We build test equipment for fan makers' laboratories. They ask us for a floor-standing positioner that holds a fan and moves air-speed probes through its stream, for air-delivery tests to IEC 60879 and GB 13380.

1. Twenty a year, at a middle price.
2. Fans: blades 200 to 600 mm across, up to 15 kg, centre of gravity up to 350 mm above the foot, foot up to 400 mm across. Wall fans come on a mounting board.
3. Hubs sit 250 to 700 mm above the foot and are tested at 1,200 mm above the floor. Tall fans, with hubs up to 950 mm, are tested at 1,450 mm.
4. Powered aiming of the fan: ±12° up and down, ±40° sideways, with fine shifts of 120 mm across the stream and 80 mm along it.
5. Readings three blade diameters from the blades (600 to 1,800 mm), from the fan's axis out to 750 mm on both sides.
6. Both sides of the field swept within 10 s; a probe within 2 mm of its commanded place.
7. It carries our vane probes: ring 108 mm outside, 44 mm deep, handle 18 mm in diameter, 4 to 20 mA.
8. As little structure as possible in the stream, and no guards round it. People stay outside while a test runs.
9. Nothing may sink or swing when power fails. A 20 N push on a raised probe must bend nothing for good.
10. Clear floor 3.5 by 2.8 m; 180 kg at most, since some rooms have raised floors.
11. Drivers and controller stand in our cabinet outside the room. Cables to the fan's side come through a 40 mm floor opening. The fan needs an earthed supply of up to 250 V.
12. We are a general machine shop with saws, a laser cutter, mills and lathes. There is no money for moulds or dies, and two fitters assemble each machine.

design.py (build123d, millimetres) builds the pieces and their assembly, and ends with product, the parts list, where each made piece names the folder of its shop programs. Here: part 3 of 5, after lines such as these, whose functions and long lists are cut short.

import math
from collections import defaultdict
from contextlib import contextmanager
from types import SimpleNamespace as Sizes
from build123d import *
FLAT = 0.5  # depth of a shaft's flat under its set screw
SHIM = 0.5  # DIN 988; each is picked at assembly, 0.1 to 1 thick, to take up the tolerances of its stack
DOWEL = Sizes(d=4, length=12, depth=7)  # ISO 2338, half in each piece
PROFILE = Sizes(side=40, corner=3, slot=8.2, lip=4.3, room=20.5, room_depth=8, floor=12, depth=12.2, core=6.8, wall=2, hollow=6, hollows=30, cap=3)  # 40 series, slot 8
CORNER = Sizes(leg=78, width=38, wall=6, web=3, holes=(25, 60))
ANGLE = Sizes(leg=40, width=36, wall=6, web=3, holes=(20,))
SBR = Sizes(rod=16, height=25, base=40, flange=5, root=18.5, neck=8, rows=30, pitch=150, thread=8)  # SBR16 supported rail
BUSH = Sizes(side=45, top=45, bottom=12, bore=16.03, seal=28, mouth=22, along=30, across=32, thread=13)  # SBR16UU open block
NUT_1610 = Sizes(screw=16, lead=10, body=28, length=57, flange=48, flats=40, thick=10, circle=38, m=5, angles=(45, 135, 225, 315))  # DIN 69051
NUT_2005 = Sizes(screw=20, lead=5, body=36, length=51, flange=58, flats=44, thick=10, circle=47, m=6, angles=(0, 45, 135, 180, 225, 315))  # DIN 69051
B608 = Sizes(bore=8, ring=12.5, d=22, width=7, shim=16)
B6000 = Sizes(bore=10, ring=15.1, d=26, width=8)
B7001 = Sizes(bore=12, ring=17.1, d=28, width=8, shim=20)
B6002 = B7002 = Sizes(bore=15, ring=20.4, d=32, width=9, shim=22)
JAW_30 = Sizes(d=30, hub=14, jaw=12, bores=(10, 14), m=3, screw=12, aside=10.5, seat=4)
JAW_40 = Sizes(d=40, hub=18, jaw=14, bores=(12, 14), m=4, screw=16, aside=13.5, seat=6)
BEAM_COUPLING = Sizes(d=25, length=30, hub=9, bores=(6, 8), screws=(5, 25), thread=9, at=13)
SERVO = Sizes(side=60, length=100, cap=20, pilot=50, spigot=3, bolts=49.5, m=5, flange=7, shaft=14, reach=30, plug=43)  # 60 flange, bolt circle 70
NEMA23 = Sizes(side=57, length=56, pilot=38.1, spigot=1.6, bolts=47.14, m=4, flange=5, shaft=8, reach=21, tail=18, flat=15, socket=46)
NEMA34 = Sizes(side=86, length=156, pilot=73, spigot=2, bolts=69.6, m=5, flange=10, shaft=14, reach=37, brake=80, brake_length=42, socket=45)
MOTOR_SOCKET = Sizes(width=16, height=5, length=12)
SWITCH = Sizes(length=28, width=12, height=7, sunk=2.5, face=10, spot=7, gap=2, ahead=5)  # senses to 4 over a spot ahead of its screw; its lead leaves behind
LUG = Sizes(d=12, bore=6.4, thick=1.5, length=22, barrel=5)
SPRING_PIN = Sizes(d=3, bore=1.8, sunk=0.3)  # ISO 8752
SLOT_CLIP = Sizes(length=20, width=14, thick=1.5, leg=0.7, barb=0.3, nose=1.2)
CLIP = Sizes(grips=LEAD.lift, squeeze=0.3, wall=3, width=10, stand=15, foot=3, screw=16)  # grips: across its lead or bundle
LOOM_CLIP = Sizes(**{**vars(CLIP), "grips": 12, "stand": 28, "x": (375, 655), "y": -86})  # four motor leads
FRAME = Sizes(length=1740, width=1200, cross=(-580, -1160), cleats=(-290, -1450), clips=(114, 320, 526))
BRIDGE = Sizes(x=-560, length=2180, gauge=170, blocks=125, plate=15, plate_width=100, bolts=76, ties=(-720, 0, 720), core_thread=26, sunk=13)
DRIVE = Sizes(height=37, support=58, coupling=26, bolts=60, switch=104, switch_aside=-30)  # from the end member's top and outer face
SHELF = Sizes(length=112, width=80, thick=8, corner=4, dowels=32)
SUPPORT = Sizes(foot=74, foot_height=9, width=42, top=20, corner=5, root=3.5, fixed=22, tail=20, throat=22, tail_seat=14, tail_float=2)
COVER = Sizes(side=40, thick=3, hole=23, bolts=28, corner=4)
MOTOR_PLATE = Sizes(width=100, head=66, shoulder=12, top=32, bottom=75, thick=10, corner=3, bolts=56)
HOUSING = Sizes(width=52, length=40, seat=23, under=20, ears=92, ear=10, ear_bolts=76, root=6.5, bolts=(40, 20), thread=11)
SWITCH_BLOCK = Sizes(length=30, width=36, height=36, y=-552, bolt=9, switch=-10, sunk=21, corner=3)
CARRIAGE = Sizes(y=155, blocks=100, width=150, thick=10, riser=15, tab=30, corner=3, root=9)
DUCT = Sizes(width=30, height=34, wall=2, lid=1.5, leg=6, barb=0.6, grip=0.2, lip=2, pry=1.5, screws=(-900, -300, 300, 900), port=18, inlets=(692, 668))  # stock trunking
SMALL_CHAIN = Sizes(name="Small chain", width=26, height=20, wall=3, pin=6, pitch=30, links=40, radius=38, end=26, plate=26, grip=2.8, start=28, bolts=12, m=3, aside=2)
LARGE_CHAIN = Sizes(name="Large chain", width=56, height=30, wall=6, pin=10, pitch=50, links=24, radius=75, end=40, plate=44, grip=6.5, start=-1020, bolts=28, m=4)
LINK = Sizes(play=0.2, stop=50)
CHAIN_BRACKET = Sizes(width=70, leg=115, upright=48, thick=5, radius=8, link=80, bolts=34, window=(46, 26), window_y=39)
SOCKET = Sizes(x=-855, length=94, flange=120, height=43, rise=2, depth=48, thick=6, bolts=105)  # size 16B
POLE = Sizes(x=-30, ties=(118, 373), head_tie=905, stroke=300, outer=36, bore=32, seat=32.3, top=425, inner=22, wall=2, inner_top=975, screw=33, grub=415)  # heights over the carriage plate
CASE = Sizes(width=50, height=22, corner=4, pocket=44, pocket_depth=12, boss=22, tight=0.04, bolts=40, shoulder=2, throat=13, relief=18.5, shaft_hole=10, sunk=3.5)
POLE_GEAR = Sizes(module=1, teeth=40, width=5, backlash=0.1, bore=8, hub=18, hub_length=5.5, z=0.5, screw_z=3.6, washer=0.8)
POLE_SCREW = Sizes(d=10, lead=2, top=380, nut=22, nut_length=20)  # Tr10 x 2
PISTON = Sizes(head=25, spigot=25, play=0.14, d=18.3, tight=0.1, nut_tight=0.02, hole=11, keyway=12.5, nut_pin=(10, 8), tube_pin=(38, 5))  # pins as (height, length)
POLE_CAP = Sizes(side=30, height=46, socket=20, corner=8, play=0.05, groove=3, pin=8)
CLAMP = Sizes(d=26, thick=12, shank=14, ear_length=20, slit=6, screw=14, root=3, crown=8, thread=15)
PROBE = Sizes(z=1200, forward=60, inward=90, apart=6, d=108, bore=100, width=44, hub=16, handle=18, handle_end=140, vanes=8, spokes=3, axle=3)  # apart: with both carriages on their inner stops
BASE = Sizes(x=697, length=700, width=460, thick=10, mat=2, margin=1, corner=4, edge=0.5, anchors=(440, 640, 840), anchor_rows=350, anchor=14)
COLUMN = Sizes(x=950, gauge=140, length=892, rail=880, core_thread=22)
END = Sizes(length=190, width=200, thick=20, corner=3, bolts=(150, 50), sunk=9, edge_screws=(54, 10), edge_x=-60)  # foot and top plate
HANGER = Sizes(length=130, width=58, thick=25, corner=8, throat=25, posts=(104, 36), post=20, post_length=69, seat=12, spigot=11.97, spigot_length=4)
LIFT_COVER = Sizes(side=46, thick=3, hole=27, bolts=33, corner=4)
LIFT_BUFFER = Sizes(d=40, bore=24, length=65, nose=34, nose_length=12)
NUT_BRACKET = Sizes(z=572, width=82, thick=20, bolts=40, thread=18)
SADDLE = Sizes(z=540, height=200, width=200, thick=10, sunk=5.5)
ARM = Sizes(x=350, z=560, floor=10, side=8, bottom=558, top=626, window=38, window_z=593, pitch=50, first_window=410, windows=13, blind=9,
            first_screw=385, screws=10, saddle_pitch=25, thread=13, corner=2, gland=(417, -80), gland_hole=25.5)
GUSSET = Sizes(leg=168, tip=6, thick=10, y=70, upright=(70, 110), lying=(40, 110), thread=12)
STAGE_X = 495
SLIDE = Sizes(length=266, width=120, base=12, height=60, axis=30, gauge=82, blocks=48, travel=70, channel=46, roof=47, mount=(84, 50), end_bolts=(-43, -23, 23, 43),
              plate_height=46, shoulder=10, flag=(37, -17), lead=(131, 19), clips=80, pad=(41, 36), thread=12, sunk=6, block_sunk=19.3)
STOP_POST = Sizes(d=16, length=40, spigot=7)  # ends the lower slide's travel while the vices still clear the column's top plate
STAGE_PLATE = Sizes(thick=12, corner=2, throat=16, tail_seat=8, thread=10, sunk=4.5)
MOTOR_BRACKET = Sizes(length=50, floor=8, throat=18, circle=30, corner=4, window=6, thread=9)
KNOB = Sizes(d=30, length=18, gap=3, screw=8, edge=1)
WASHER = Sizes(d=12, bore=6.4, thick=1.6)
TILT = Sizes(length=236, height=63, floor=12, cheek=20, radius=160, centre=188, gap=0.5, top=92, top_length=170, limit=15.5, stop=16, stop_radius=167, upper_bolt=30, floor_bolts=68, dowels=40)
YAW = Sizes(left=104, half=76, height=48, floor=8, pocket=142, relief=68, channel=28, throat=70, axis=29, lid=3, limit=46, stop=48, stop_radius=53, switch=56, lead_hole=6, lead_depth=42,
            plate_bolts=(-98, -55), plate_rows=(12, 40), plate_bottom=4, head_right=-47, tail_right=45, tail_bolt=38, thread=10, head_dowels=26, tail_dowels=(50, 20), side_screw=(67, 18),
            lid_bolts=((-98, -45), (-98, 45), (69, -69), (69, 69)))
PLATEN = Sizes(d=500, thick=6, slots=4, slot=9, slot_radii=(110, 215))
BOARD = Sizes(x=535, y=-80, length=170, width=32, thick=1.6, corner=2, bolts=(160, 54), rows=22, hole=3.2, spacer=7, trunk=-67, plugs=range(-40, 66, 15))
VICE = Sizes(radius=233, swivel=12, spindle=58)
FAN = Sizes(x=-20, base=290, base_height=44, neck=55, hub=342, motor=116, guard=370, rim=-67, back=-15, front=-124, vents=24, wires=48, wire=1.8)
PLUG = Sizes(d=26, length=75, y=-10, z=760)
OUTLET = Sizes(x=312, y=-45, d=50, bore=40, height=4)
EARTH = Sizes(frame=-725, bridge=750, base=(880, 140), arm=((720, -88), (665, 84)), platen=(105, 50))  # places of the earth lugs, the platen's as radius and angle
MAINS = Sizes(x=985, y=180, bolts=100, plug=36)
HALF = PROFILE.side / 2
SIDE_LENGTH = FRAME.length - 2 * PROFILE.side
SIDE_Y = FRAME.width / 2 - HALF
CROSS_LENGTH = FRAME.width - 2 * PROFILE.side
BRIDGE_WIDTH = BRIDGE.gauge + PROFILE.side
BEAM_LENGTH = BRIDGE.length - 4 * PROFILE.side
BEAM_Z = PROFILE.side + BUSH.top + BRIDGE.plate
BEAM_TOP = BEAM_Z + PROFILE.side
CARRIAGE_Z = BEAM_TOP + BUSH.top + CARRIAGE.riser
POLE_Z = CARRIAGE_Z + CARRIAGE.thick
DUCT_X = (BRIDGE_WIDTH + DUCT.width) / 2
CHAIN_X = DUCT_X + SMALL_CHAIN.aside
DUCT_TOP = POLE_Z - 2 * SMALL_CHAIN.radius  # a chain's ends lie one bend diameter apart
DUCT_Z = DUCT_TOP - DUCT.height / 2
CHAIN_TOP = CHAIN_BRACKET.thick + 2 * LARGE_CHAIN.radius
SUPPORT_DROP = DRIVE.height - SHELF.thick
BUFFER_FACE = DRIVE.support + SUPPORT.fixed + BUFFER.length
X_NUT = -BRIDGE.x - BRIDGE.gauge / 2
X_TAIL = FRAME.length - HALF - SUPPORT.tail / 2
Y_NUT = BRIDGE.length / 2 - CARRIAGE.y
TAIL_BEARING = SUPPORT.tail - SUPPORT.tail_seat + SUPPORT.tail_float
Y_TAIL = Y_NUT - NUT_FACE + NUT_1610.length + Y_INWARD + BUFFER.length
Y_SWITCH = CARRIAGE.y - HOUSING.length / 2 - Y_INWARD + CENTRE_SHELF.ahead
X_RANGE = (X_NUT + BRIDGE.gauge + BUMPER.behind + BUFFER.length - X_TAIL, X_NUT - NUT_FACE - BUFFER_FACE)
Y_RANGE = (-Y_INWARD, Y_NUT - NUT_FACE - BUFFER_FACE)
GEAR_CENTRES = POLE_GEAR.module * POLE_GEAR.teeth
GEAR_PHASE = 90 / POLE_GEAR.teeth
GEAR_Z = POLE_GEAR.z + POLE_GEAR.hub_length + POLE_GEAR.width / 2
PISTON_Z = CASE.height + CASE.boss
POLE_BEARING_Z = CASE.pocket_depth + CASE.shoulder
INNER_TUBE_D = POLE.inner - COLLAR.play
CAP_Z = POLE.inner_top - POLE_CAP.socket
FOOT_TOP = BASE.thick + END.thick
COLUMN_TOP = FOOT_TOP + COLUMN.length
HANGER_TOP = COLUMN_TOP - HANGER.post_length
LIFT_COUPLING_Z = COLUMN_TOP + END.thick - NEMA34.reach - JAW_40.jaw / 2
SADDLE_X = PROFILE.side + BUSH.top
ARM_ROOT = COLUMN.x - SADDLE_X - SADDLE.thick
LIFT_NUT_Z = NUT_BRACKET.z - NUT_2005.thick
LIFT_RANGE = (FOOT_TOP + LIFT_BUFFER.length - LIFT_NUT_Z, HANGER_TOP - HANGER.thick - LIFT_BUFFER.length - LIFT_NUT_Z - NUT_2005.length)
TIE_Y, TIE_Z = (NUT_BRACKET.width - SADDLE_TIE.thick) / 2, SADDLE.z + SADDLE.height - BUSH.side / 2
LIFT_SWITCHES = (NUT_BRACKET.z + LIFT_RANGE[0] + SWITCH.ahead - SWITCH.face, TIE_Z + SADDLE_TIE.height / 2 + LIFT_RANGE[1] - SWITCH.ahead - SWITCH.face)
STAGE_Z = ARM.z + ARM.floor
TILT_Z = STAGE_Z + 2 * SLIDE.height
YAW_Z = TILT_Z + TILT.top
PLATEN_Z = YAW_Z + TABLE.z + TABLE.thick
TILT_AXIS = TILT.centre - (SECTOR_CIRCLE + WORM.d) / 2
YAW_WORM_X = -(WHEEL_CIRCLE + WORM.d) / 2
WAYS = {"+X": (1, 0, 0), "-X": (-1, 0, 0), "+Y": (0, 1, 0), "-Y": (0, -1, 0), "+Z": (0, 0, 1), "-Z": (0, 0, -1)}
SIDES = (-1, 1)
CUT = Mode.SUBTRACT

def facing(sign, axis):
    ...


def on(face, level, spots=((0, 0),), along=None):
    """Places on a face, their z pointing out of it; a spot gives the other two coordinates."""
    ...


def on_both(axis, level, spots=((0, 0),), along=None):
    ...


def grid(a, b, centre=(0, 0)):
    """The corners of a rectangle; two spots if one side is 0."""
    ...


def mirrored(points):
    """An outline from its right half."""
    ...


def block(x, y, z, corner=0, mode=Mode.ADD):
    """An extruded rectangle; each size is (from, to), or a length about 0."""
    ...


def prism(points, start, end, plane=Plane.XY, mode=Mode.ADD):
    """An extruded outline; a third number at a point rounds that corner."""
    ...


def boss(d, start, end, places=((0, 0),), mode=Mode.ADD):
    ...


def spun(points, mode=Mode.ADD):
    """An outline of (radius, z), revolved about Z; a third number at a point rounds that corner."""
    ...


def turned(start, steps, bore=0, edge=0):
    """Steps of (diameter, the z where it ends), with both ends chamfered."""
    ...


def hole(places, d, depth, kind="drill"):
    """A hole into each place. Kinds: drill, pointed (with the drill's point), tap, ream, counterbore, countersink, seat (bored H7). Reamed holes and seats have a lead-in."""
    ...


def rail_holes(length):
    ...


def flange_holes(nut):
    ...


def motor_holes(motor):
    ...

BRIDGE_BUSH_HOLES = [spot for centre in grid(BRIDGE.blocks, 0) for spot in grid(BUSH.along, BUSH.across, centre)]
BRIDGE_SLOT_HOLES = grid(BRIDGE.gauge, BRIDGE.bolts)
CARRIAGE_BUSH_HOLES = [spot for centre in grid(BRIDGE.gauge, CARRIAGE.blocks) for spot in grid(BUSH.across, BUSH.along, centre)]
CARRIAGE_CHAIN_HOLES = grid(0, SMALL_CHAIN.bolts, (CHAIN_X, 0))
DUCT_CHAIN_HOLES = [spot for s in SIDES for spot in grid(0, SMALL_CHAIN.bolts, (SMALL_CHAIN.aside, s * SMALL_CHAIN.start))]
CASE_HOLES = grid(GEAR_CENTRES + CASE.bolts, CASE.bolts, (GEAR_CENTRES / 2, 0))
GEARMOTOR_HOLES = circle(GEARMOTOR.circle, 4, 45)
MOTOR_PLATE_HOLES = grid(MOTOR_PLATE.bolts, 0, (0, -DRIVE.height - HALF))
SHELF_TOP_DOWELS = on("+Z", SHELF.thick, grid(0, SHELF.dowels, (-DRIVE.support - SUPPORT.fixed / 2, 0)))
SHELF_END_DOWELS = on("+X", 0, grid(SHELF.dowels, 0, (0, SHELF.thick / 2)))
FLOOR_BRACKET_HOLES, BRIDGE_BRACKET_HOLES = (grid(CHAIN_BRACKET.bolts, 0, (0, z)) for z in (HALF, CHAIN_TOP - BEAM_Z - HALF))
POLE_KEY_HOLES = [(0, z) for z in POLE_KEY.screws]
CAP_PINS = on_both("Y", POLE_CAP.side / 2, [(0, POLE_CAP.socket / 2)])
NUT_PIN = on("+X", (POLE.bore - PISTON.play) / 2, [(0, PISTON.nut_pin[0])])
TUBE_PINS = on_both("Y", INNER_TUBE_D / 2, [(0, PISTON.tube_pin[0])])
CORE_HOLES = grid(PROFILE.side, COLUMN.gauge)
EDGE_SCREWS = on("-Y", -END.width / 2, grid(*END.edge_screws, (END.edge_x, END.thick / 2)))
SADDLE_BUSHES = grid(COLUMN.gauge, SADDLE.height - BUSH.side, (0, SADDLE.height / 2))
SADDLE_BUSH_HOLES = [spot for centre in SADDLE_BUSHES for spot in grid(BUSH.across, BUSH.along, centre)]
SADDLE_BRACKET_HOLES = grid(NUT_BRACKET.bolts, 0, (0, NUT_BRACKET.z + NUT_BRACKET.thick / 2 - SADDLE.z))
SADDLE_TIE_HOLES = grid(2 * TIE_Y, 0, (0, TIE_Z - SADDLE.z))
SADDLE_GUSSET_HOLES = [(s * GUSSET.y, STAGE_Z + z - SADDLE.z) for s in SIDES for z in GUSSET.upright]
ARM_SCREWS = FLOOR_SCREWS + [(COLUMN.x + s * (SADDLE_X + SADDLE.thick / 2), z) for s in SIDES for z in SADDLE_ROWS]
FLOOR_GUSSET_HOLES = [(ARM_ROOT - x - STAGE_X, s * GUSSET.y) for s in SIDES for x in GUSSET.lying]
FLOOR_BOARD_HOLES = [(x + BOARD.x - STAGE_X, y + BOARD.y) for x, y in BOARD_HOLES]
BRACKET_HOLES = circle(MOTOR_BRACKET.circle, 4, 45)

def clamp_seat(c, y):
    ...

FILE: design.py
def make_slot_clip():
    """Shuts a profile's slot over the cables in it."""
    c, side, lip = SLOT_CLIP, PROFILE.slot / 2, -PROFILE.lip
    half = [(c.width / 2, c.thick), (c.width / 2, 0), (side, 0), (side, lip), (side + c.barb, lip), (side - c.barb, lip - c.nose), (side - c.leg, lip - c.nose), (side - c.leg, 0)]
    with BuildPart() as clip:
        prism(mirrored(half), -c.length / 2, c.length / 2, Plane.YZ)
    return clip.part


# ---------------------------------------------------------------- bought: table vice; z = 0 on the platen, +X outward
def make_vice_frame():
    with BuildPart() as frame:
        prism([(19, 0), (19, -60, 6), (-13, -60, 3), (-13, -78, 4), (38, -78, 16), (38, VICE.swivel, 5), (19, VICE.swivel)], -11, 11, Plane.XZ)
        boss(56, 0, VICE.swivel)
        boss(10, -80, -58, mode=CUT)
    return frame.part


def make_vice_clamp_screw():
    with BuildPart() as screw:
        turned(-94, [(14, -80), (10, -PLATEN.thick - 5), (22, -PLATEN.thick)], edge=1)
        boss(5, -10, 58, on("-X", 0, [(0, -87)]))
        with Locations((-58, 0, -87)):
            Sphere(4.5)
    return screw.part


def make_vice_body():
    with BuildPart() as body:
        spun([(0, VICE.swivel), (28, VICE.swivel), (24, 36), (0, 36)])
        prism([(-48, 34, 4), (26, 34), (26, 52), (-14, 52, 3), (-14, 70), (-72, 70), (-72, 50, 3), (-48, 50)], -17, 17, Plane.XZ)
        prism([(-34, 60), (-14, 60), (-12, 78, 8), (6, 80), (6, 94), (-24, 94, 22)], -25, 25, Plane.XZ)  # fixed jaw
        block((-72, -38), 40, (70, 78), 3)  # anvil
        block((-92, -72), 22, (52, 69), 3)
        boss(10, -14, 30, on("+X", 0, [(0, VICE.spindle)]), CUT)
    return body.part


def make_vice_jaw():
    with BuildPart() as jaw:
        prism([(26, 34), (76, 34, 22), (86, 72, 20), (58, 94, 14), (40, 94), (40, 80), (56, 76, 8), (56, 50, 4), (26, 50)], -22, 22, Plane.XZ)
        boss(10, 50, 90, on("+X", 0, [(0, VICE.spindle)]), CUT)
        boss(18, 80, 90, on("+X", 0, [(0, VICE.spindle)]), CUT)
    return jaw.part


def make_vice_spindle():
    with BuildPart() as spindle:
        boss(10, -14, 80, on("+X", 0, [(0, VICE.spindle)]))
        boss(15, 80, 98, on("+X", 0, [(0, VICE.spindle)]))
        boss(5, 4, VICE.spindle + 10, [(91, 0)])
        with Locations((91, 0, 6)):
            Sphere(4.5)
    return spindle.part


def make_vice_jaw_plate():
    with BuildPart() as plate:
        block((6, 12), 50, (80, 94))
    return plate.part


def make_vice_lever():
    with BuildPart() as lever:
        boss(10, 17, 32, on("-Y", 0, [(0, 42)]))
        boss(5, -6, 26, [Pos(0, -28, 42) * Rot(0, 70, 0)])
    return lever.part


# ---------------------------------------------------------------- the fan under test; the head's Z points back along the air stream
def make_fan_base():
    f = FAN
    with BuildPart() as base:
        spun([(0, 0), (f.base / 2, 0), (f.base / 2 - 6, f.base_height - 10, 26), (f.base / 4, f.base_height), (0, f.base_height)])
        boss(30, f.base_height, f.base_height + 12, [(-15, 0)])  # speed knob
    return base.part


def make_fan_body():
    f = FAN
    with BuildPart() as body:
        spun([(0, f.back), (f.motor / 2 + 2, f.back, 4), (f.motor / 2 - 4, f.back + 158, 44), (0, f.back + 158)])
        with BuildSketch(Plane.XZ.offset(f.hub - f.base_height)), Locations((0, f.neck - 10)):
            RectangleRounded(54, 50, 16)
        with BuildSketch(Plane.XZ.offset(f.motor / 2 + 40)), Locations((0, f.neck)):
            RectangleRounded(42, 40, 13)
        loft()
        block(46, (-f.motor / 2 - 42, -f.motor / 2 + 14), (f.neck - 34, f.neck + 22), 6)  # knuckle
        hole(on_both("X", 23, [(-f.motor / 2 - 32, f.neck - 4)]), 11, 6)  # pivot screw
        for d, start, end in ((9, 0, f.motor / 2 + 11), (14, f.motor / 2 + 11, f.motor / 2 + 16)):  # oscillation knob
            boss(d, start, end, on("+Y", 0, [(0, f.back + 108)]))
        with Locations((0, 0, f.back + 145)), PolarLocations(f.motor / 2 - 10, f.vents):
            Box(26, 4, 30, mode=CUT)
    return body.part


def make_fan_guard():
    f, r = FAN, FAN.guard / 2 - 4
    with BuildPart() as guard:
        for z, hub in ((f.back, f.motor / 2), (f.front, 42)):
            inward = math.copysign(f.wire, f.rim - z)
            rim = f.rim - 2 * inward
            with BuildSketch(Plane.XZ) as wire:
                with BuildLine():
                    Bezier((hub - 2, z), (r - 10, z), (r - 1, rim))
                    Line((r - 1, rim), (r - 1 - f.wire, rim))
                    Bezier((r - 1 - f.wire, rim), (r - 10 - f.wire, z + inward), (hub - 2, z + inward))
                    Line((hub - 2, z + inward), (hub - 2, z))
                make_face()
            rib = extrude(wire.sketch, f.wire / 2, both=True, mode=Mode.PRIVATE)
            boss(2 * hub, z, z + 2 * inward)
            with PolarLocations(0, f.wires):
                add(rib)
        turned(f.rim - 5, [(2 * r, f.rim + 5)], 2 * r - 8)
    return guard.part


def make_fan_rim():
    r = FAN.guard / 2
    with BuildPart() as rim:
        spun([(r - 4, FAN.rim - 7), (r, FAN.rim - 7, 3), (r, FAN.rim + 7, 3), (r - 4, FAN.rim + 7)])
    return rim.part


def make_fan_impeller():
    f = FAN
    with BuildPart() as impeller:
        spun([(0, f.rim - 36), (34, f.rim - 36, 14), (34, f.rim + 28), (8, f.rim + 28), (8, f.back - 2 * f.wire), (0, f.back - 2 * f.wire)])
        for k in range(3):
            prism([(24, -18), (130, -80, 36), (172, 0, 60), (130, 80, 36), (24, 18)], -1, 1, Plane(Pos(0, 0, f.rim) * Rot(0, 0, 120 * k) * Rot(18, 0, 0)))
    return impeller.part


# ---------------------------------------------------------------- putting it together
PLACES, BODIES, JOINS, JOINTS, COUPLES, STOPS, DRIVES = defaultdict(list), defaultdict(list), [], [], [], [], []
STEPS, LOOPS, CHAINS, SOCKETS = [[]], [], {}, {}
UP, FLIP = (0, 0, 1), Rot(0, 180, 0)


def numbers(vector):
    return [round(v, 4) + 0 for v in vector]


def toward(place, way="+Z"):
    return numbers((place * Pos(WAYS[way])).position - place.position)


def point(place, *at):
    return numbers((place * Pos(*at)).position)


def within(frame, places):
    return [frame * place for place in places]


def shaft_frame(at, way):
    """Z along a level shaft, Y up."""
    return Location(Plane(at, x_dir=Vector(UP).cross(Vector(WAYS[way])), z_dir=WAYS[way]))


def copy_of(piece, body, place):
    PLACES[piece].append(place)
    BODIES[body].append(f"{piece}-{len(PLACES[piece])}")
    return BODIES[body][-1]


def fit(piece, body, places, way="+Z", travel=60, approach=None):
    """Puts copies in; they come from a side of their own, or from a direction of the room, after an approach if they need one."""
    names, steps = [], defaultdict(list)
    for place in places:
        names.append(copy_of(piece, body, place))
        steps[tuple(toward(place, way) if isinstance(way, str) else way)].append(names[-1])
    for side, put in steps.items():
        STEPS[-1].append({"put": put, "path": [numbers(Vector(side) * travel), approach]} if approach else {"put": put, "from": list(side), "travel": travel})
    return names


def fit_unit(parts, way, travel=60):
    """Puts in the parts of one bought unit, each as (piece, body, place)."""
    names = [copy_of(*part) for part in parts]
    STEPS[-1].append({"put": names, "from": list(way), "travel": travel})
    return names


@contextmanager
def aside(name, way, travel):
    STEPS.append([])
    yield
    steps = STEPS.pop()
    STEPS[-1] += [{"group": name, "steps": steps}, {"put": ["@" + name], "from": list(way), "travel": travel}]


def screws(m, length, body, places, seat=0, kind="Cap", travel=0, approach=None):
    return fit(f"{kind} screw M{m}x{length}", body, [place * Pos(0, 0, seat) for place in places], travel=travel or length + 2, approach=approach)


def join(a, b, how):
    JOINS.append([a, b, how])


def members(piece, body, places, length, nuts):
    """Puts profiles in, and slides into each the slot nuts that lie along it."""
    names = fit(piece, body, places, UP)
    for place in places:
        for m, spots in nuts.items():
            seen = [(spot, place.inverse() * spot * Pos(0, 0, -PROFILE.lip)) for spot in spots]
            own = [spot for spot, at in seen if abs(at.position.X) < length / 2 and abs(at.position.Y) < PROFILE.side and abs(at.position.Z) < HALF and toward(at, "+X")[0]]
            fit(f"Slot nut M{m}", body, own, toward(place, "+X"), length + 20)
    return names


def end_caps(piece, body, profiles, places, length):
    for name, place in zip(profiles, places):
        for cap in fit(piece, body, within(place, on_both("X", length / 2, along="+Y"))):
            join(cap, name, "press")


def bearing(size, housing_body, shaft_body, place, way):
    return fit_unit([(f"Bearing {size} outer ring", housing_body, place), (f"Bearing {size} inner ring", shaft_body, place)], way)


def floating(outer, housing, inner, shaft):
    join(inner, shaft, "press")  # k5 journal, against a shoulder
    join(outer, housing, "press")


def dowels(body, places, holder, piece="Dowel", pin=DOWEL, way="+Z"):
    names = fit(piece, body, [place * Pos(0, 0, -pin.length / 2) for place in places], way, 24)
    for name in names:
        join(name, holder, "press")
    return names


def cable_clamps(piece, body, places):
    fit(piece, body, places, travel=20)
    screws(4, 10, body, [place * Pos(CLIP.screw, 0, 0) for place in places], CLIP.foot, "Button")


def switches(body, places, length=10, piece="Inductive switch"):
    fit(piece, body, places, travel=12)
    screws(3, length, body, places, SWITCH.height - SWITCH.sunk, "Button")


def earth_lug(body, place):
    fit("Earth lug", body, [place], travel=12)
    screws(6, 10, body, [place], LUG.thick, "Button")


def axis(name, kind, base, at, way, **more):
    JOINTS.append({"name": name, "type": kind, "on": base, "moves": name, "at": numbers(at), "axis": numbers(way), **more})


def screw_drive(name, base, frame, sense, lead, nut, screw):
    """A right-handed screw along the frame's Z; sense is 1 if the slide's way is the same."""
    axis(name + " screw", "hinge", base, frame.position, toward(frame))
    COUPLES.append({"follows": name + " screw", "drive": name, "ratio": -sense * 360 / lead, "between": [screw, nut], "unit": True})


def ends_at(name, travel, low, high):
    STOPS.extend({"joint": name, "at": at, "between": list(pair)} for at, pair in zip(travel, (low, high)))


def driven(name, motor, rated, peak, speed, **more):
    DRIVES.append({"joint": name, "by": motor[:2], "rated": rated, "peak": peak, "speed": speed, **more})


def jaw_coupling(c, shaft, middle, screw):
    """Clamps the coupling to the ball screw; gives the motor's hub."""
    parts = [(f"Coupling {c.d} {name}", shaft, middle * turn) for name, turn in (("screw hub", FLIP), ("spider", Rot()), ("motor hub", Rot()))]
    screw_hub, _, motor_hub = fit_unit(parts, toward(middle))
    clamp_hub(c, shaft, middle * FLIP, screw_hub, screw)
    return motor_hub


def clamp_hub(c, shaft, place, hub, journal):
    screws(c.m, c.screw, shaft, within(place, clamp_seat(c, c.seat)), travel=110)
    join(hub, journal, "clamp")


def chain_pins(c, end):
    """The pins of a cable chain, from its fixed end along the tray, round the bend and straight back to its moving end."""
    def at(s):
        turn = min(max(s - tray, 0) / c.radius, bend)
        rest = s - tray - turn * c.radius
        return tray + c.radius * math.sin(turn) + rest * math.cos(turn), c.radius * (1 - math.cos(turn)) + rest * math.sin(turn)

    tray = (c.links * c.pitch + end[0]) / 2
    for _ in range(12):
        away = math.dist(end, (tray, c.radius))
        bend = math.atan2(end[1] - c.radius, end[0] - tray) - math.acos(c.radius / away) + math.pi / 2
        pins, s = [(0, 0)], 0
        while len(pins) <= c.links:
            for _ in range(6):
                s += c.pitch - math.dist(at(s), pins[-1])
            pins.append(at(s))
        tray += (s - tray - bend * c.radius - math.sqrt(away ** 2 - c.radius ** 2)) / 2
    return pins


def link_angles(chain, travel=0):
    """The angle of each link to the tray, and to the link before it."""
    pins = chain_pins(chain.sizes, (chain.end[0] + chain.sense * travel, chain.end[1]))
    slopes = [round(math.degrees(math.atan2(b[1] - a[1], b[0] - a[0])), 6) % 360 for a, b in zip(pins, pins[1:])]
    return slopes, [round(b - a, 3) for a, b in zip([0, *slopes], slopes)]


def fit_chain(c, base, slide, foot, moving_end, sense, travel):
    """Clicks a chain together link by link. Links that leave the tray are hinged; sense is 1 if the slide's way is the chain's."""
    frame = foot * Pos(c.end, 0, c.height / 2)
    end = (frame.inverse() * Pos(moving_end)).position
    chain = CHAINS[slide] = Sizes(sizes=c, end=(end.X + c.end, end.Z), sense=sense, links=[])
    slopes, bends = link_angles(chain)
    chain.lying = min(k for at in travel for k, bend in enumerate(link_angles(chain, at)[1]) if bend)
    places = [frame * Pos(x, 0, z) * Rot(0, -slope, 0) for (x, z), slope in zip(chain_pins(c, chain.end), [*slopes, 180])]
    body, names = base, fit(c.name + " fixed end", base, [frame])
    for k, place in enumerate(places[:-1]):
        if k >= chain.lying:
            body, before = f"{slide} chain {k}", body
            axis(body, "hinge", before, place.position, toward(place, "-Y"), range=[-bends[k], LINK.stop - bends[k]], limp=True)
        chain.links.append((body, place))
        names.append(copy_of(c.name + " link", body, place))
    names.append(copy_of(c.name + " moving end", slide, places[-1]))
    STEPS[-1] += [{"put": [name], "in_place": "opened"} for name in names[1:]]
    for pair in zip(names[:chain.lying], names[1:]):
        join(*pair, "linked")
    LOOPS.append({"between": [body, slide], "at": numbers(places[-1].position), "axis": toward(frame, "+Y")})


X_DRIVE = shaft_frame((0, 0, PROFILE.side + DRIVE.height), "+X")
Y_DRIVES = {s: shaft_frame((BRIDGE.x, s * BRIDGE.length / 2, BEAM_TOP + DRIVE.height), facing(s, "Y")) for s in SIDES}
SIDE_NAMES = {-1: "near", 1: "far"}
ON_SHELF = Location(Plane((0, -DRIVE.height, 0), x_dir=UP, z_dir=WAYS["+Y"]))
SHELF_SLOTS = within(ON_SHELF, on("+Z", 0, grid(0, DRIVE.bolts, (-HALF, 0)), "+Y"))
PLATE_SLOTS = on("+Z", 0, MOTOR_PLATE_HOLES, "+X")
CHAIN_Y = FRAME.width / 2 + CHAIN_BRACKET.link
FLOOR_BRACKET = Pos(LARGE_CHAIN.start, FRAME.width / 2, 0)
BRIDGE_BRACKET = Location(Plane((BRIDGE.x - BRIDGE_WIDTH / 2, CHAIN_Y, CHAIN_TOP), x_dir=WAYS["-Y"], z_dir=WAYS["-Z"]))
FLOOR_BRACKET_SLOTS = within(FLOOR_BRACKET, on("+Y", 0, FLOOR_BRACKET_HOLES, "+X"))
BRIDGE_BRACKET_SLOTS = within(BRIDGE_BRACKET, on("+Y", 0, BRIDGE_BRACKET_HOLES, "+X"))
DUCT_PLACE = Pos(BRIDGE.x + DUCT_X, 0, DUCT_Z)
DUCT_SLOTS = on("+X", BRIDGE.x + BRIDGE_WIDTH / 2, [(y, BEAM_Z + HALF) for y in DUCT.screws], "+Y")
CENTRE_SLOTS = on("+Z", BEAM_TOP, grid(DRIVE.bolts, 0, (BRIDGE.x, 0)), "+X")
FRAME_LUG, = on("+Y", FRAME.width / 2, [(EARTH.frame, HALF)], "-X")
BRIDGE_LUG, = on("-Z", BEAM_Z, [(BRIDGE.x - BRIDGE.gauge / 2, EARTH.bridge)], "-Y")
BASE_LUG, = on("+Z", BASE.thick, [EARTH.base], "+Y")
ARM_LUGS = on("+Z", STAGE_Z, EARTH.arm[:1], "-X") + on("+Z", STAGE_Z, EARTH.arm[1:], "+X")
PLATEN_LUG = Pos(STAGE_X, 0, PLATEN_Z) * Rot(0, 0, EARTH.platen[1]) * Pos(EARTH.platen[0], 0, 0) * Rot(180, 0, 0)
QUARTER = {(1, 1): 0, (-1, 1): 90, (-1, -1): 180, (1, -1): 270}
TAIL_X = HALF - FRAME.length
X_SLIDE = Pos(STAGE_X, 0, STAGE_Z)
Y_SLIDE = X_SLIDE * Pos(0, 0, SLIDE.height) * Rot(0, 0, -90)
SLIDE_DRIVE = shaft_frame((-SLIDE.length / 2 - STAGE_PLATE.thick, 0, SLIDE.axis), "-X")
TILT_DRIVE = shaft_frame((STAGE_X - TILT.length / 2 - STAGE_PLATE.thick, 0, TILT_Z + TILT_AXIS), "-X")
YAW_DRIVE = shaft_frame((STAGE_X + YAW_WORM_X, YAW.half + STAGE_PLATE.thick, YAW_Z + YAW.axis), "+Y")


def bracket_slots(b):
    return on("+Y", 0, [(v, 0) for v in b.holes], "+X") + on("+X", 0, [(v, 0) for v in b.holes], "+Y")


def fit_frame():
    body, middle, inner = "floor", -FRAME.length / 2, CROSS_LENGTH / 2
    faces = [(-PROFILE.side, -1), (FRAME.cross[0] + HALF, 1), (FRAME.cross[1] - HALF, -1), (PROFILE.side - FRAME.length, 1)]
    corners = [Pos(x, s * inner, HALF) * Rot(0, 0, QUARTER[way, -s]) for x, way in faces for s in SIDES]
    corner_slots = [spot for corner in corners for spot in within(corner, bracket_slots(CORNER))]
    cleats = [Location(Plane((x, s * inner, 0), x_dir=(0, -s, 0), z_dir=(-s, 0, 0))) for x in FRAME.cleats for s in SIDES]
    guard = Location(Plane((-HALF, PROFILE.cap - FRAME.width / 2, PROFILE.side), x_dir=WAYS["+Y"], z_dir=WAYS["+X"]))
    angle_slots = [cleat * on("+X", 0, [(HALF, 0)], "+Z")[0] for cleat in cleats] + [guard * bracket_slots(ANGLE)[0]]
    holder = Pos(TAIL_X, SWITCH_BLOCK.y, PROFILE.side)
    holder_slot = within(holder, on("+Z", 0, [(0, SWITCH_BLOCK.bolt)], "+Y"))
    socket_slots = on("+Y", FRAME.width / 2, grid(SOCKET.bolts, 0, (SOCKET.x, HALF)), "+X")
    tail_slots = on("+Z", PROFILE.side, grid(0, DRIVE.bolts, (TAIL_X, 0)), "+Y")
    nuts = {8: corner_slots + angle_slots, 6: within(X_DRIVE, SHELF_SLOTS + PLATE_SLOTS) + FLOOR_BRACKET_SLOTS + holder_slot + socket_slots + tail_slots + [FRAME_LUG]}

    members("Cross member", body, [Pos(x, 0, HALF) * Rot(0, 0, 90) for x in FRAME.cross], CROSS_LENGTH, nuts)
    members("Side member", body, [Pos(middle, s * SIDE_Y, HALF) for s in SIDES], SIDE_LENGTH, nuts)
    ends, length = [Pos(x, 0, HALF) * Rot(0, 0, 90) for x in (-HALF, TAIL_X)], FRAME.width - 2 * PROFILE.cap
    end_members = members("End member", body, ends, length, nuts)
    end_caps("End cap 40", body, end_members, ends, length)
    for clip in fit("Slot clip", body, on("+X", 0, [(y, HALF) for y in FRAME.clips], "+Y")):
        join(clip, end_members[0], "snap")
    fit("Corner bracket", body, corners, UP)
    screws(8, 16, body, corner_slots, CORNER.wall, travel=CORNER.leg + 20)
    fit("Angle bracket", body, [*cleats, guard], UP)
    screws(8, 16, body, angle_slots, ANGLE.wall, travel=ANGLE.leg + 20)
    for s in SIDES:
        rail = Pos(middle, s * SIDE_Y, PROFILE.side)
        fit("X rail", body, [rail])
        screws(5, 12, body, within(rail, on("+Z", SBR.flange, rail_holes(SIDE_LENGTH))))
    fit("Chain bracket", body, [FLOOR_BRACKET])
    screws(6, 16, body, FLOOR_BRACKET_SLOTS, CHAIN_BRACKET.thick, "Button")
    fit("Frame socket", body, on("+Y", FRAME.width / 2, [(SOCKET.x, HALF + SOCKET.rise)], "+X"))
    screws(6, 16, body, socket_slots, SOCKET.thick)
    earth_lug(body, FRAME_LUG)
    return holder, holder_slot

def fit_bridge():
    body, z = "bridge", BEAM_Z + HALF
    plates = [Pos(BRIDGE.x, s * SIDE_Y, BEAM_Z - BRIDGE.plate) for s in SIDES]
    plate_slots = [spot for plate in plates for spot in within(plate, on("-Z", BRIDGE.plate, BRIDGE_SLOT_HOLES, "+Y"))]
    housing, bumper = (X_DRIVE * Pos(0, 0, -X_NUT - back) for back in (0, BRIDGE.gauge))
    housing_slots = [spot for place in (housing, bumper) for spot in within(place, on("-Y", HOUSING.seat, grid(HOUSING.ear_bolts, 0), "+X"))]
    drive_slots = [spot for drive in Y_DRIVES.values() for spot in within(drive, SHELF_SLOTS + PLATE_SLOTS)]
    corners = [Pos(BRIDGE.x + s * (BRIDGE.gauge / 2 - HALF), y + k * HALF, z) * Rot(0, 0, QUARTER[-s, k]) for y in BRIDGE.ties[::2] for s in SIDES for k in SIDES]
    corner_slots = [spot for corner in corners for spot in within(corner, bracket_slots(ANGLE))]
    nuts = {8: corner_slots, 6: plate_slots + housing_slots + drive_slots + CENTRE_SLOTS + DUCT_SLOTS + BRIDGE_BRACKET_SLOTS + [BRIDGE_LUG]}
    with aside("bridge frame", WAYS["-X"], FRAME.length):
        members("Beam tie", body, [Pos(BRIDGE.x, y, z) for y in BRIDGE.ties], BRIDGE.gauge - PROFILE.side, nuts)
        beams = [Pos(BRIDGE.x + s * BRIDGE.gauge / 2, 0, z) * Rot(0, 0, -90 * s) for s in SIDES]
        members("Beam member", body, beams, BEAM_LENGTH, nuts)
        for beam in beams:
            screws(8, 45, body, within(beam, on("+Y", HALF - BRIDGE.sunk, [(x, 0) for x in BRIDGE.ties])))
        fit("Angle bracket", body, corners, UP)
        screws(8, 16, body, corner_slots, ANGLE.wall, "Button", travel=ANGLE.leg)
        ends = [Pos(BRIDGE.x, s * (BEAM_LENGTH / 2 + PROFILE.side), z) * Rot(0, 0, 90 - 90 * s) for s in SIDES]
        length = BRIDGE_WIDTH - 2 * PROFILE.cap
        end_caps("End cap 80", body, members("Beam end", body, ends, length, nuts), ends, length)
        for end in ends:
            screws(8, 90, body, within(end, on("+Y", PROFILE.side - BRIDGE.sunk, grid(BRIDGE.gauge, 0))))
        for s, plate in zip(SIDES, plates):
            with aside(SIDE_NAMES[s] + " bridge shoe", WAYS["-Z"], 60):
                fit("Bridge plate", body, [plate])
                fit("Open block", body, [plate * Pos(x, y, -BUSH.top) for x, y in grid(BRIDGE.blocks, 0)], "-Z")
                screws(5, 20, body, within(plate, on("+Z", BRIDGE.plate - SADDLE.sunk, BRIDGE_BUSH_HOLES)))
        screws(6, 25, body, plate_slots, BRIDGE.plate)
        fit("Bridge nut housing", body, [housing], "-Y")
        bumper_copy, = fit("Bridge bumper", body, [bumper], "-Y")
        screws(6, 20, body, housing_slots, HOUSING.ear)
        earth_lug(body, BRIDGE_LUG)
    for beam in beams:
        fit("Y rail", body, [beam * Pos(0, 0, HALF)])
        screws(5, 12, body, within(beam, on("+Z", HALF + SBR.flange, rail_holes(BEAM_LENGTH))))
    return bumper_copy


def foot_screws(base, place, thick, length):
    screws(6, length, base, within(place, on("+Y", SUPPORT.foot_height - SUPPORT_DROP, grid(DRIVE.bolts, 0, (0, -thick / 2)))))


def fit_tail_support(name, base, frame, tail, length):
    """Gives the support and its buffer."""
    place = frame * Pos(0, 0, -tail - SUPPORT.tail) * FLIP
    with aside(name + " tail", UP, 70):
        tail_support, = fit("Tail support", base, [place])
        tail_buffer, = fit("Buffer ring", base, [frame * Pos(0, 0, -tail)])
    join(tail_buffer, tail_support, "glue")
    foot_screws(base, place, SUPPORT.tail, length)
    return tail_support, tail_buffer


def fit_traverse_drive(name, base, frame, nut_at, tail, tail_parts, roll):
    """Ball screw, fixed support, coupling and servo, once the tail support stands. Gives the nut and the two buffers."""
    shaft, out = name + " screw", toward(frame)
    tail_support, tail_buffer = tail_parts

    def at(z):
        return frame * Pos(0, 0, z)

    flange = at(HOUSING.length / 2 - nut_at)
    kind, rated, peak = ("X", 700, 2100) if name == "bridge" else ("Y", 350, 1050)  # 1.27 or 0.64 N m, thrice that at peak, on a lead of 10 at 90 %
    screw, nut = fit_unit([(kind + " ball screw", shaft, frame), (kind + " ball nut", name, flange)], out, tail + 100)
    screws(5, 20, name, within(flange, on("+Z", NUT_1610.thick, flange_holes(NUT_1610))))

    place = at(-DRIVE.support)
    with aside(name + " support", out, 150):
        shelf, = fit("Drive shelf", base, [frame * ON_SHELF])
        dowels(base, within(frame * ON_SHELF, SHELF_TOP_DOWELS + SHELF_END_DOWELS), shelf)
        switches(base, within(frame * ON_SHELF, on("+Z", SHELF.thick, [(-DRIVE.switch, DRIVE.switch_aside)], "+Y")))
        support_copy, = fit("Fixed support", base, [place], UP)
        foot_screws(base, place, SUPPORT.fixed, 16)
        buffer, = fit("Buffer ring", base, [at(-BUFFER_FACE)], "-Z")
    join(buffer, support_copy, "glue")
    screws(6, 16, base, within(frame, SHELF_SLOTS), SHELF.thick)
    fit("Shim 28", base, [at(-DRIVE.support - 2 * B7001.width - SHIM)])
    for k in (2, 1):
        bearing(7001, base, shaft, at(-DRIVE.support - k * B7001.width), out)
    fit("Bearing cover", base, [place])
    screws(3, 10, base, within(place, on("+Z", COVER.thick, grid(COVER.bolts, COVER.bolts))), kind="Button")
    fit("Lock nut M12", shaft, [place])
    outer, inner = bearing(6000, base, shaft, at(-tail - TAIL_BEARING - B6000.width), toward(frame, "-Z"))  # driven up to its shoulder, with a dolly on the screw's drive end
    floating(outer, tail_support, inner, screw)
    middle = at(-DRIVE.coupling)
    motor_hub = jaw_coupling(JAW_30, shaft, middle, screw)
    fit("Motor plate", base, [frame])
    screws(6, 20, base, within(frame, PLATE_SLOTS), MOTOR_PLATE.thick, "Button")
    place = at(MOTOR_PLATE.thick) * Rot(0, 0, roll)
    motor = fit_unit([(kind + " servo case", base, place), (kind + " servo rotor", shaft, place), (kind + " servo encoder", base, place)], out)
    screws(SERVO.m, 16, base, within(place, on("+Z", SERVO.flange, motor_holes(SERVO))), travel=SERVO.length + 50)
    clamp_hub(JAW_30, shaft, middle, motor_hub, motor[1])
    screw_drive(name, base, frame, 1, NUT_1610.lead, nut, screw)
    driven(name, motor, rated, peak, 100)  # the controller keeps the bridge to 75, clear of its screw's whip
    return nut, tail_buffer, buffer


def spring_pins(body, frame, places, length, holder):
    for pin in fit(f"Spring pin {length}", body, [frame * place * Pos(0, 0, -SPRING_PIN.sunk - length) for place in places], travel=20):
        join(pin, holder, "press")


def pole_gear(body, place):
    gear, = fit("Pole gear", body, [place * Pos(0, 0, GEAR_Z) * Rot(0, 0, GEAR_PHASE)], "-Z")
    screws(3, 5, body, within(place, on("+Y", POLE_GEAR.bore / 2 - FLAT, [(0, POLE_GEAR.screw_z)])), 5, "Set", travel=CASE.width / 2)
    return gear


def fit_pole(s, carriage):
    side = SIDE_NAMES[s]
    base, body, shaft, rotor, vane = (f"{side} {word}" for word in ("carriage", "pole", "pole screw", "pole motor", "vane"))
    foot = carriage * Pos(POLE.x, 0, CARRIAGE.thick)
    beside, slider = foot * Pos(GEAR_CENTRES, 0, 0), foot * Pos(0, 0, PISTON_Z)
    flange = beside * Pos(0, 0, CASE.height) * Rot(0, 0, -90)
    with aside(side + " pole drive", UP, 60):
        case, = fit("Gear case", base, [foot])
        outer, inner = bearing(688, base, shaft, foot * Pos(0, 0, POLE_BEARING_Z), UP)
        motor = fit_unit([("Gearmotor case", base, flange), ("Gearmotor shaft", rotor, flange * Rot(0, 0, -90))], UP)
        screws(3, 12, base, within(beside, on("-Z", CASE.pocket_depth + CASE.sunk, GEARMOTOR_HOLES)))
        with aside(side + " pole screw set", UP, 60):
            screw, nut = fit_unit([("Pole screw", shaft, foot), ("Pole nut", body, slider)], UP)
            piston, = fit("Piston", body, [slider], travel=POLE_SCREW.top)
            spring_pins(body, slider, NUT_PIN, PISTON.nut_pin[1], piston)
        fit("Thrust washer", shaft, [foot * Pos(0, 0, GEAR_Z + POLE_GEAR.width / 2)], "-Z")
        wheel, pinion = pole_gear(shaft, foot), pole_gear(rotor, beside * Rot(0, 0, 180))
    screws(4, 30, base, within(foot, on("+Z", CASE.height, CASE_HOLES)))
    tube, = fit("Inner tube", body, [foot], travel=POLE_SCREW.top)
    spring_pins(body, slider, TUBE_PINS, PISTON.tube_pin[1], tube)
    with aside(side + " pole sleeve", UP, POLE.inner_top):
        sleeve, = fit("Outer tube", base, [foot])
        fit("Pole key", base, [foot], travel=POLE.top)
        screws(3, 5, base, within(foot, on("-X", -POLE.outer / 2, POLE_KEY_HOLES)), kind="Button")
    screws(4, 8, base, within(foot, on_both("Y", POLE.outer / 2, [(0, POLE.screw)])), kind="Button")
    collar, = fit("Collar", base, [foot * Pos(0, 0, POLE.top)], travel=POLE.inner_top)
    screws(3, 6, base, within(foot, on_both("Y", POLE.outer / 2, [(0, POLE.grub)])), kind="Button")
    for pair in ((outer, case), (inner, screw), (nut, piston), (piston, tube), (sleeve, case), (collar, sleeve)):
        join(*pair, "press")

    for piece, carrier, round_it, z in [*(("Cable tie", base, sleeve, z) for z in POLE.ties), ("Head tie", body, tube, POLE.head_tie)]:
        tie = copy_of(piece, carrier, foot * Pos(0, 0, z) * Rot(0, 0, 90 - 90 * s))
        STEPS[-1].append({"put": [tie], "in_place": "tied"})
        join(tie, round_it, "tie")

    cap = foot * Pos(0, 0, CAP_Z)
    clamp = foot * Pos(PROBE.forward, 0, PROBE.z - POLE_Z) * Rot(90, 0, 0)
    head = Location(Plane(clamp.position - Vector(0, s * PROBE.inward, 0), x_dir=(0, s, 0), z_dir=WAYS["+X"]))
    with aside(side + " probe head", UP, 120):
        cap_copy, = fit("Pole cap", body, [cap])
        holder, = fit("Probe clamp", body, [clamp], "+X")
        fit("Wing screw", body, within(clamp, on("-X", -PROBE.forward - POLE_CAP.side / 2, along="+Y")))
        ring, handle, _ = fit_unit([("Probe ring", body, head), ("Probe handle", body, head * Rot(0, 90, 0)), ("Vane wheel", vane, head)], (0, -s, 0), 50)
        screws(4, 25, body, within(clamp, on("+X", CLAMP.d / 2, [(-CLAMP.screw, 0)])))
    spring_pins(body, cap, CAP_PINS, POLE_CAP.pin, cap_copy)
    screws(4, 4, body, within(cap, on("-X", -INNER_TUBE_D / 2, [(0, POLE_CAP.socket / 2)])), 4, "Set")
    join(holder, handle, "clamp")

    axis(body, "slide", base, foot.position, UP, range=[0, POLE.stroke])
    screw_drive(body, base, foot, 1, POLE_SCREW.lead, nut, screw)
    axis(rotor, "hinge", base, beside.position, UP)
    COUPLES.append({"follows": rotor, "drive": shaft, "ratio": -1, "between": [pinion, wheel]})
    axis(vane, "hinge", body, head.position, WAYS["+X"])
    ends_at(body, (0, POLE.stroke), (piston, case), (piston, collar))
    driven(body, motor, 200, 400, 10)  # 0.25 and 0.5 N m at 300 rpm on Tr10 x 2, at 27 %
    return {"on": ring, "at": numbers(head.position), "payload_kg": 0.5}


def fit_traverse():
    holder, holder_slot = fit_frame()
    bumper = fit_bridge()
    fit("Switch block", "floor", [holder])
    screws(6, 25, "floor", holder_slot, SWITCH_BLOCK.height - SWITCH_BLOCK.sunk)
    switches("floor", [holder * Pos(0, SWITCH_BLOCK.switch, SWITCH_BLOCK.height)])
    fit("Tail pad", "floor", [Pos(TAIL_X, 0, PROFILE.side)])
    axis("bridge", "slide", "floor", (BRIDGE.x, 0, BEAM_Z), WAYS["+X"], range=X_RANGE)
    nut, far, near = fit_traverse_drive("bridge", "floor", X_DRIVE, X_NUT, X_TAIL, fit_tail_support("bridge", "floor", X_DRIVE, X_TAIL, 25), 90)
    ends_at("bridge", X_RANGE, (bumper, far), (nut, near))

    fit("Centre shelf", "bridge", [Pos(BRIDGE.x, 0, BEAM_TOP)])
    screws(6, 16, "bridge", CENTRE_SLOTS, SHELF.thick)
    switches("bridge", on("+Z", BEAM_TOP + SHELF.thick, grid(0, 2 * Y_SWITCH, (BRIDGE.x + DRIVE.switch_aside, 0)), "+X"))
    duct, = fit("Duct", "bridge", [DUCT_PLACE])
    fit("Washer M6", "bridge", [slot * Pos(0, 0, DUCT.wall) for slot in DUCT_SLOTS])
    screws(6, 12, "bridge", DUCT_SLOTS, DUCT.wall + WASHER.thick, "Button")

    tools = []
    for s in SIDES:
        body, place = SIDE_NAMES[s] + " carriage", Pos(BRIDGE.x, s * CARRIAGE.y, CARRIAGE_Z)
        tail_parts = fit_tail_support(body, "bridge", Y_DRIVES[s], Y_TAIL, 16)  # the carriage's plate will cover it
        shoes = [place * Pos(x, y, -CARRIAGE.riser) * Rot(0, 0, 90) for x, y in grid(BRIDGE.gauge, CARRIAGE.blocks)]
        fit("Open block", body, [shoe * Pos(0, 0, -BUSH.top) for shoe in shoes], (0, s, 0), BRIDGE.length / 2)
        fit("Riser", body, shoes)
        with aside(body + " deck", UP, 80):
            fit("Carriage plate", body, [place])
            fit("Carriage nut housing", body, [Y_DRIVES[s] * Pos(0, 0, -Y_NUT)], "-Y")
            screws(5, 14, body, within(place, on("+Z", CARRIAGE.thick - SADDLE.sunk, grid(*HOUSING.bolts))))
        screws(5, 30, body, within(place, on("+Z", CARRIAGE.thick - SADDLE.sunk, CARRIAGE_BUSH_HOLES)))
        axis(body, "slide", "bridge", place.position, (0, s, 0), range=Y_RANGE)  # for readings nearer the fan's axis, stage y shifts the fan
        nut, inner, outer = fit_traverse_drive(body, "bridge", Y_DRIVES[s], Y_NUT, Y_TAIL, tail_parts, 90 * s)
        ends_at(body, Y_RANGE, (nut, inner), (nut, outer))
        tools.append(fit_pole(s, place))
        foot = Pos(BRIDGE.x + CHAIN_X, s * SMALL_CHAIN.start, DUCT_TOP) * Rot(0, 0, 90 * s)
        fit_chain(SMALL_CHAIN, "bridge", body, foot, point(place, CHAIN_X, 0, CARRIAGE.thick + SMALL_CHAIN.height / 2), 1, Y_RANGE)
        screws(3, 10, body, within(place, on("+Z", CARRIAGE.thick, CARRIAGE_CHAIN_HOLES)), SMALL_CHAIN.wall, "Button", travel=40)
    screws(3, 10, "bridge", within(DUCT_PLACE, on("+Z", DUCT.height / 2, DUCT_CHAIN_HOLES)), SMALL_CHAIN.wall, "Button", travel=40)
    fit("Nut M3", "bridge", within(DUCT_PLACE, on("-Z", DUCT.height / 2 - DUCT.wall, DUCT_CHAIN_HOLES)), travel=8, approach=(DUCT.width, 0, 0))
    lid, = fit("Duct lid", "bridge", [DUCT_PLACE * Pos(DUCT.width / 2 - DUCT.lid, 0, 0)], "+X")
    join(lid, duct, "snap")

    fit("Chain bracket", "bridge", [BRIDGE_BRACKET], "+Y")
    screws(6, 16, "bridge", BRIDGE_BRACKET_SLOTS, CHAIN_BRACKET.thick, "Button")
    c, end_x = LARGE_CHAIN, BRIDGE_BRACKET.position.X - CHAIN_BRACKET.link
    fit_chain(c, "floor", "bridge", Pos(c.start, CHAIN_Y, CHAIN_BRACKET.thick) * Rot(0, 0, 180), (end_x, CHAIN_Y, CHAIN_TOP + c.height / 2), -1, X_RANGE)
    for body, x, z in (("floor", c.start, CHAIN_BRACKET.thick), ("bridge", end_x, CHAIN_TOP)):
        screws(c.m, 10, body, on("+Z", z, grid(c.bolts, 0, (x, CHAIN_Y))), c.wall, "Button", travel=50)
    return tools


def fit_lift():
    base, body, shaft = "floor", "lift", "lift screw"

    def at(z):
        return Pos(COLUMN.x, 0, z)

    middle = FOOT_TOP + COLUMN.length / 2
    switch_slots = on("-Y", COLUMN.gauge / 2 - HALF, [(COLUMN.x + HALF, z) for z in LIFT_SWITCHES], "+Z")
    plate, = fit("Base plate", base, [Pos(BASE.x, 0, 0)])
    mat, = fit("Base mat", base, [Pos(BASE.x, 0, BASE.thick)])
    earth_lug(base, BASE_LUG)
    with aside("column", UP, 60):
        foot, = fit("Column foot", base, [at(BASE.thick)])
        for s in (1, -1):
            members("Column", base, [Location(Plane((COLUMN.x, s * COLUMN.gauge / 2, middle), x_dir=UP, z_dir=WAYS["+Y"]))], COLUMN.length, {3: switch_slots})
            if s > 0:
                switches(base, switch_slots, 12)
        screws(8, 30, base, within(at(BASE.thick), on("-Z", END.sunk, CORE_HOLES)))
    screws(8, 20, base, within(at(FOOT_TOP), on("+Z", -END.sunk, grid(*END.bolts))))
    for rail in within(at(0), on_both("X", PROFILE.side, grid(COLUMN.gauge, 0, (0, middle)), "+Z")):
        fit("Lift rail", base, [rail])
        screws(5, 12, base, within(rail, on("+Z", SBR.flange, rail_holes(COLUMN.rail))))
        fit("Open block", body, [rail * Pos(SADDLE.z + z - middle, 0, 0) for y, z in SADDLE_BUSHES if y > 0], UP, COLUMN.length / 2)

    with aside("lift screw set", UP, COLUMN.length + 20):
        screw, nut = fit_unit([("Lift ball screw", shaft, at(0)), ("Lift ball nut", body, at(NUT_BRACKET.z) * FLIP)], UP)
        fit("Nut bracket", body, [at(NUT_BRACKET.z)], travel=COLUMN.length / 2)
        screws(6, 25, body, within(at(LIFT_NUT_Z), on("-Z", 0, flange_holes(NUT_2005))))
        lower, = fit("Buffer sleeve", base, [at(FOOT_TOP)], "-Z", LIFT_BUFFER.length + 20)
        outer, inner = bearing(6002, base, shaft, at(FOOT_TOP - B6002.width), WAYS["-Z"])  # pressed on by its inner ring, with the screw's drive end on the anvil
    front, rear = (shaft_frame((COLUMN.x + s * SADDLE_X, 0, SADDLE.z), facing(s, "X")) for s in SIDES)
    fit("Shim 12", body, [saddle * place for saddle in (front, rear) for place in on("+Z", -SHIM, SADDLE_BRACKET_HOLES)])
    with aside("front saddle", WAYS["-X"], 3 * SADDLE_X):
        fit("Front saddle", body, [front])
        fit("Gusset", body, [Pos(ARM_ROOT, s * GUSSET.y, STAGE_Z) * Rot(90, 0, 0) for s in SIDES], "-X")
        screws(5, 20, body, within(front, on("-Z", 0, SADDLE_GUSSET_HOLES)))
        fit("Saddle tie", body, [Pos(COLUMN.x - SHIM / 2, s * TIE_Y, TIE_Z) for s in SIDES], "+X")
        screws(5, 20, body, within(front, on("+Z", SADDLE.thick, SADDLE_TIE_HOLES)))
    fit("Shim 10", body, within(rear, on("+Z", -SHIM, SADDLE_TIE_HOLES)))
    for saddle in (front, rear):
        if saddle is rear:
            fit("Rear saddle", body, [rear])
        screws(5, 16, body, within(saddle, on("+Z", SADDLE.thick - SADDLE.sunk, SADDLE_BUSH_HOLES)))
        screws(6, 25, body, within(saddle, on("+Z", SADDLE.thick, SADDLE_BRACKET_HOLES)))
    screws(5, 20, body, within(rear, on("+Z", SADDLE.thick, SADDLE_TIE_HOLES)))
    fit("Arm floor", body, [Pos(STAGE_X, 0, ARM.z)], "-X")
    screws(5, 20, body, within(Pos(STAGE_X, 0, ARM.z), on("-Z", 0, FLOOR_GUSSET_HOLES)), kind="Button")
    for s, y in zip(SIDES, (-SADDLE.width / 2, SADDLE.width / 2 + ARM.side)):
        fit("Arm side", body, [Pos(ARM.x, y, ARM.bottom) * Rot(90, 0, 0)], (0, s, 0))
    screws(5, 20, body, on_both("Y", SADDLE.width / 2 + ARM.side, ARM_SCREWS), kind="Button")

    with aside("hanger", UP, 160):
        hanger, = fit("Hanger plate", base, [at(HANGER_TOP)])
        upper, = fit("Buffer sleeve", base, [at(HANGER_TOP - HANGER.thick) * FLIP])
    fit("Shim 32", base, [at(HANGER_TOP - 2 * B7002.width - SHIM)])
    for k in (2, 1):
        bearing(7002, base, shaft, at(HANGER_TOP - k * B7002.width), UP)
    fit("Lift bearing cover", base, [at(HANGER_TOP)])
    screws(3, 10, base, within(at(HANGER_TOP), on("+Z", LIFT_COVER.thick, grid(LIFT_COVER.bolts, LIFT_COVER.bolts))), kind="Button")
    fit("Lock nut M15", shaft, [at(HANGER_TOP)])
    coupling = at(LIFT_COUPLING_Z) * Rot(0, 0, 105)  # a key reaches its screws between the posts
    motor_hub = jaw_coupling(JAW_40, shaft, coupling, screw)
    fit("Hanger post", base, within(at(HANGER_TOP), on("+Z", 0, grid(*HANGER.posts))))
    fit("Top plate", base, [at(COLUMN_TOP)])
    top = at(COLUMN_TOP + END.thick)
    screws(8, 30, base, within(top, on("+Z", -END.sunk, CORE_HOLES)))
    screws(6, 100, base, within(top, on("+Z", -END.sunk, grid(*HANGER.posts))))
    motor = fit_unit([("Lift motor case", base, top * Rot(0, 0, -90)), ("Lift motor rotor", shaft, top), ("Lift motor brake", base, top)], UP)
    screws(5, 20, base, within(top, on("+Z", NEMA34.flange, motor_holes(NEMA34))), travel=NEMA34.length + 70)
    clamp_hub(JAW_40, shaft, coupling, motor_hub, motor[1])
    floating(outer, foot, inner, screw)
    for pair in ((mat, plate), (lower, foot), (upper, hanger)):
        join(*pair, "glue")

    screws(3, 6, base, within(at(BASE.thick), EDGE_SCREWS) + within(at(COLUMN_TOP), EDGE_SCREWS), kind="Button")
    cable_clamps("Cable clamp", base, within(top, on("+X", END.length / 2, [(PLUG.y, -END.thick / 2)], "+Y")))
    for piece, x in zip(("Loom clamp", "Switch loom clamp"), LOOM_CLIP.x):
        cable_clamps(piece, body, on("+Z", STAGE_Z, [(x, LOOM_CLIP.y)], "+Y"))
    fit("Gland", body, [Pos(*ARM.gland, ARM.z) * FLIP])
    fit("Gland nut", body, [Pos(*ARM.gland, STAGE_Z)])
    for lug in ARM_LUGS:
        earth_lug(body, lug)
    posts = within(X_SLIDE, on("+Z", 0, FLOOR_BOARD_HOLES))
    fit("Spacer", body, posts)
    fit("Sensor board", body, [Pos(BOARD.x, BOARD.y, STAGE_Z + BOARD.spacer)])
    screws(3, 14, body, posts, BOARD.spacer + BOARD.thick, "Button")
    fit("Mains socket", base, [Pos(MAINS.x, MAINS.y, BASE.thick)])
    screws(4, 12, base, on("+Z", BASE.thick + 4, grid(MAINS.bolts, 0, (MAINS.x, MAINS.y))))
    fit("Floor grommet", base, [Pos(OUTLET.x, OUTLET.y, 0)])

    axis(body, "slide", base, at(SADDLE.z).position, UP, range=LIFT_RANGE)
    screw_drive(body, base, at(HANGER_TOP), 1, NUT_2005.lead, nut, screw)
    ends_at(body, LIFT_RANGE, (nut, lower), (nut, upper))
    driven(body, motor, 4000, 6700, 20, brake=True)  # 3.6 and 6 N m on a lead of 5, at 90 %


def fit_stage_motor(frame, base, shaft, roll):
    """Locating bearing, bracket, coupling, stepper and knob, on a head plate."""
    out = toward(frame)
    fit("Shim 22", base, [frame * Pos(0, 0, -B608.width - SHIM)])
    bearing(608, base, shaft, frame * Pos(0, 0, -B608.width), out)
    fit("Lock nut M8", shaft, [frame])
    fit("Motor bracket", base, [frame])
    screws(3, 16, base, within(frame, on("+Z", MOTOR_BRACKET.floor, BRACKET_HOLES)))
    coupling = frame * Pos(0, 0, BEAM_COUPLING.at)
    fit("Beam coupling", shaft, [coupling])
    flange = frame * Pos(0, 0, MOTOR_BRACKET.length)
    SOCKETS[shaft] = (base, flange * Rot(0, 0, roll) * Pos(0, NEMA23.side / 2 + MOTOR_SOCKET.height, NEMA23.socket))
    motor = fit_unit([("Stepper case", base, flange * Rot(0, 0, roll)), ("Stepper rotor", shaft, flange)], out)
    screws(4, 12, base, within(flange, on("+Z", NEMA23.flange, motor_holes(NEMA23))))
    knob = flange * Pos(0, 0, NEMA23.length + KNOB.gap)
    fit("Knob", shaft, [knob])
    screws(4, 10, shaft, within(knob, on("+Y", NEMA23.shaft / 2 - FLAT, [(0, KNOB.screw)])), 10, "Set")
    for bore, z in zip(BEAM_COUPLING.bores, BEAM_COUPLING.screws):
        screws(4, 8, shaft, within(coupling, on("+Y", bore / 2 - FLAT, [(0, z)])), 8, "Set", travel=NEMA23.side / 2)
    return motor


def fit_tail_bearing(frame, span, base, shaft):
    """Pressed up to its shoulder by its inner ring, with the shaft's drive end on the anvil."""
    return bearing(608, base, shaft, frame * Pos(0, 0, -STAGE_PLATE.thick - span - B608.width), toward(frame, "-Z"))


def fit_end_plates(kind, frame, span, base, shaft, shaft_copy, rings, posts=()):
    """The tail plate slides over the bearing on the shaft. Gives the head plate, the tail plate and the stop posts in it."""
    tail, (outer, inner) = frame * Pos(0, 0, -STAGE_PLATE.thick - span), rings
    with aside(shaft + " tail", toward(frame, "-Z"), 30 + bool(posts) * STOP_POST.length):
        tail_plate, = fit(kind + " tail plate", base, [tail])
        post_copies = fit("Stop post", base, posts)
    for post in post_copies:
        join(post, tail_plate, "press")
    floating(outer, tail_plate, inner, shaft_copy)
    return fit(kind + " head plate", base, [frame]) + [tail_plate, *post_copies]
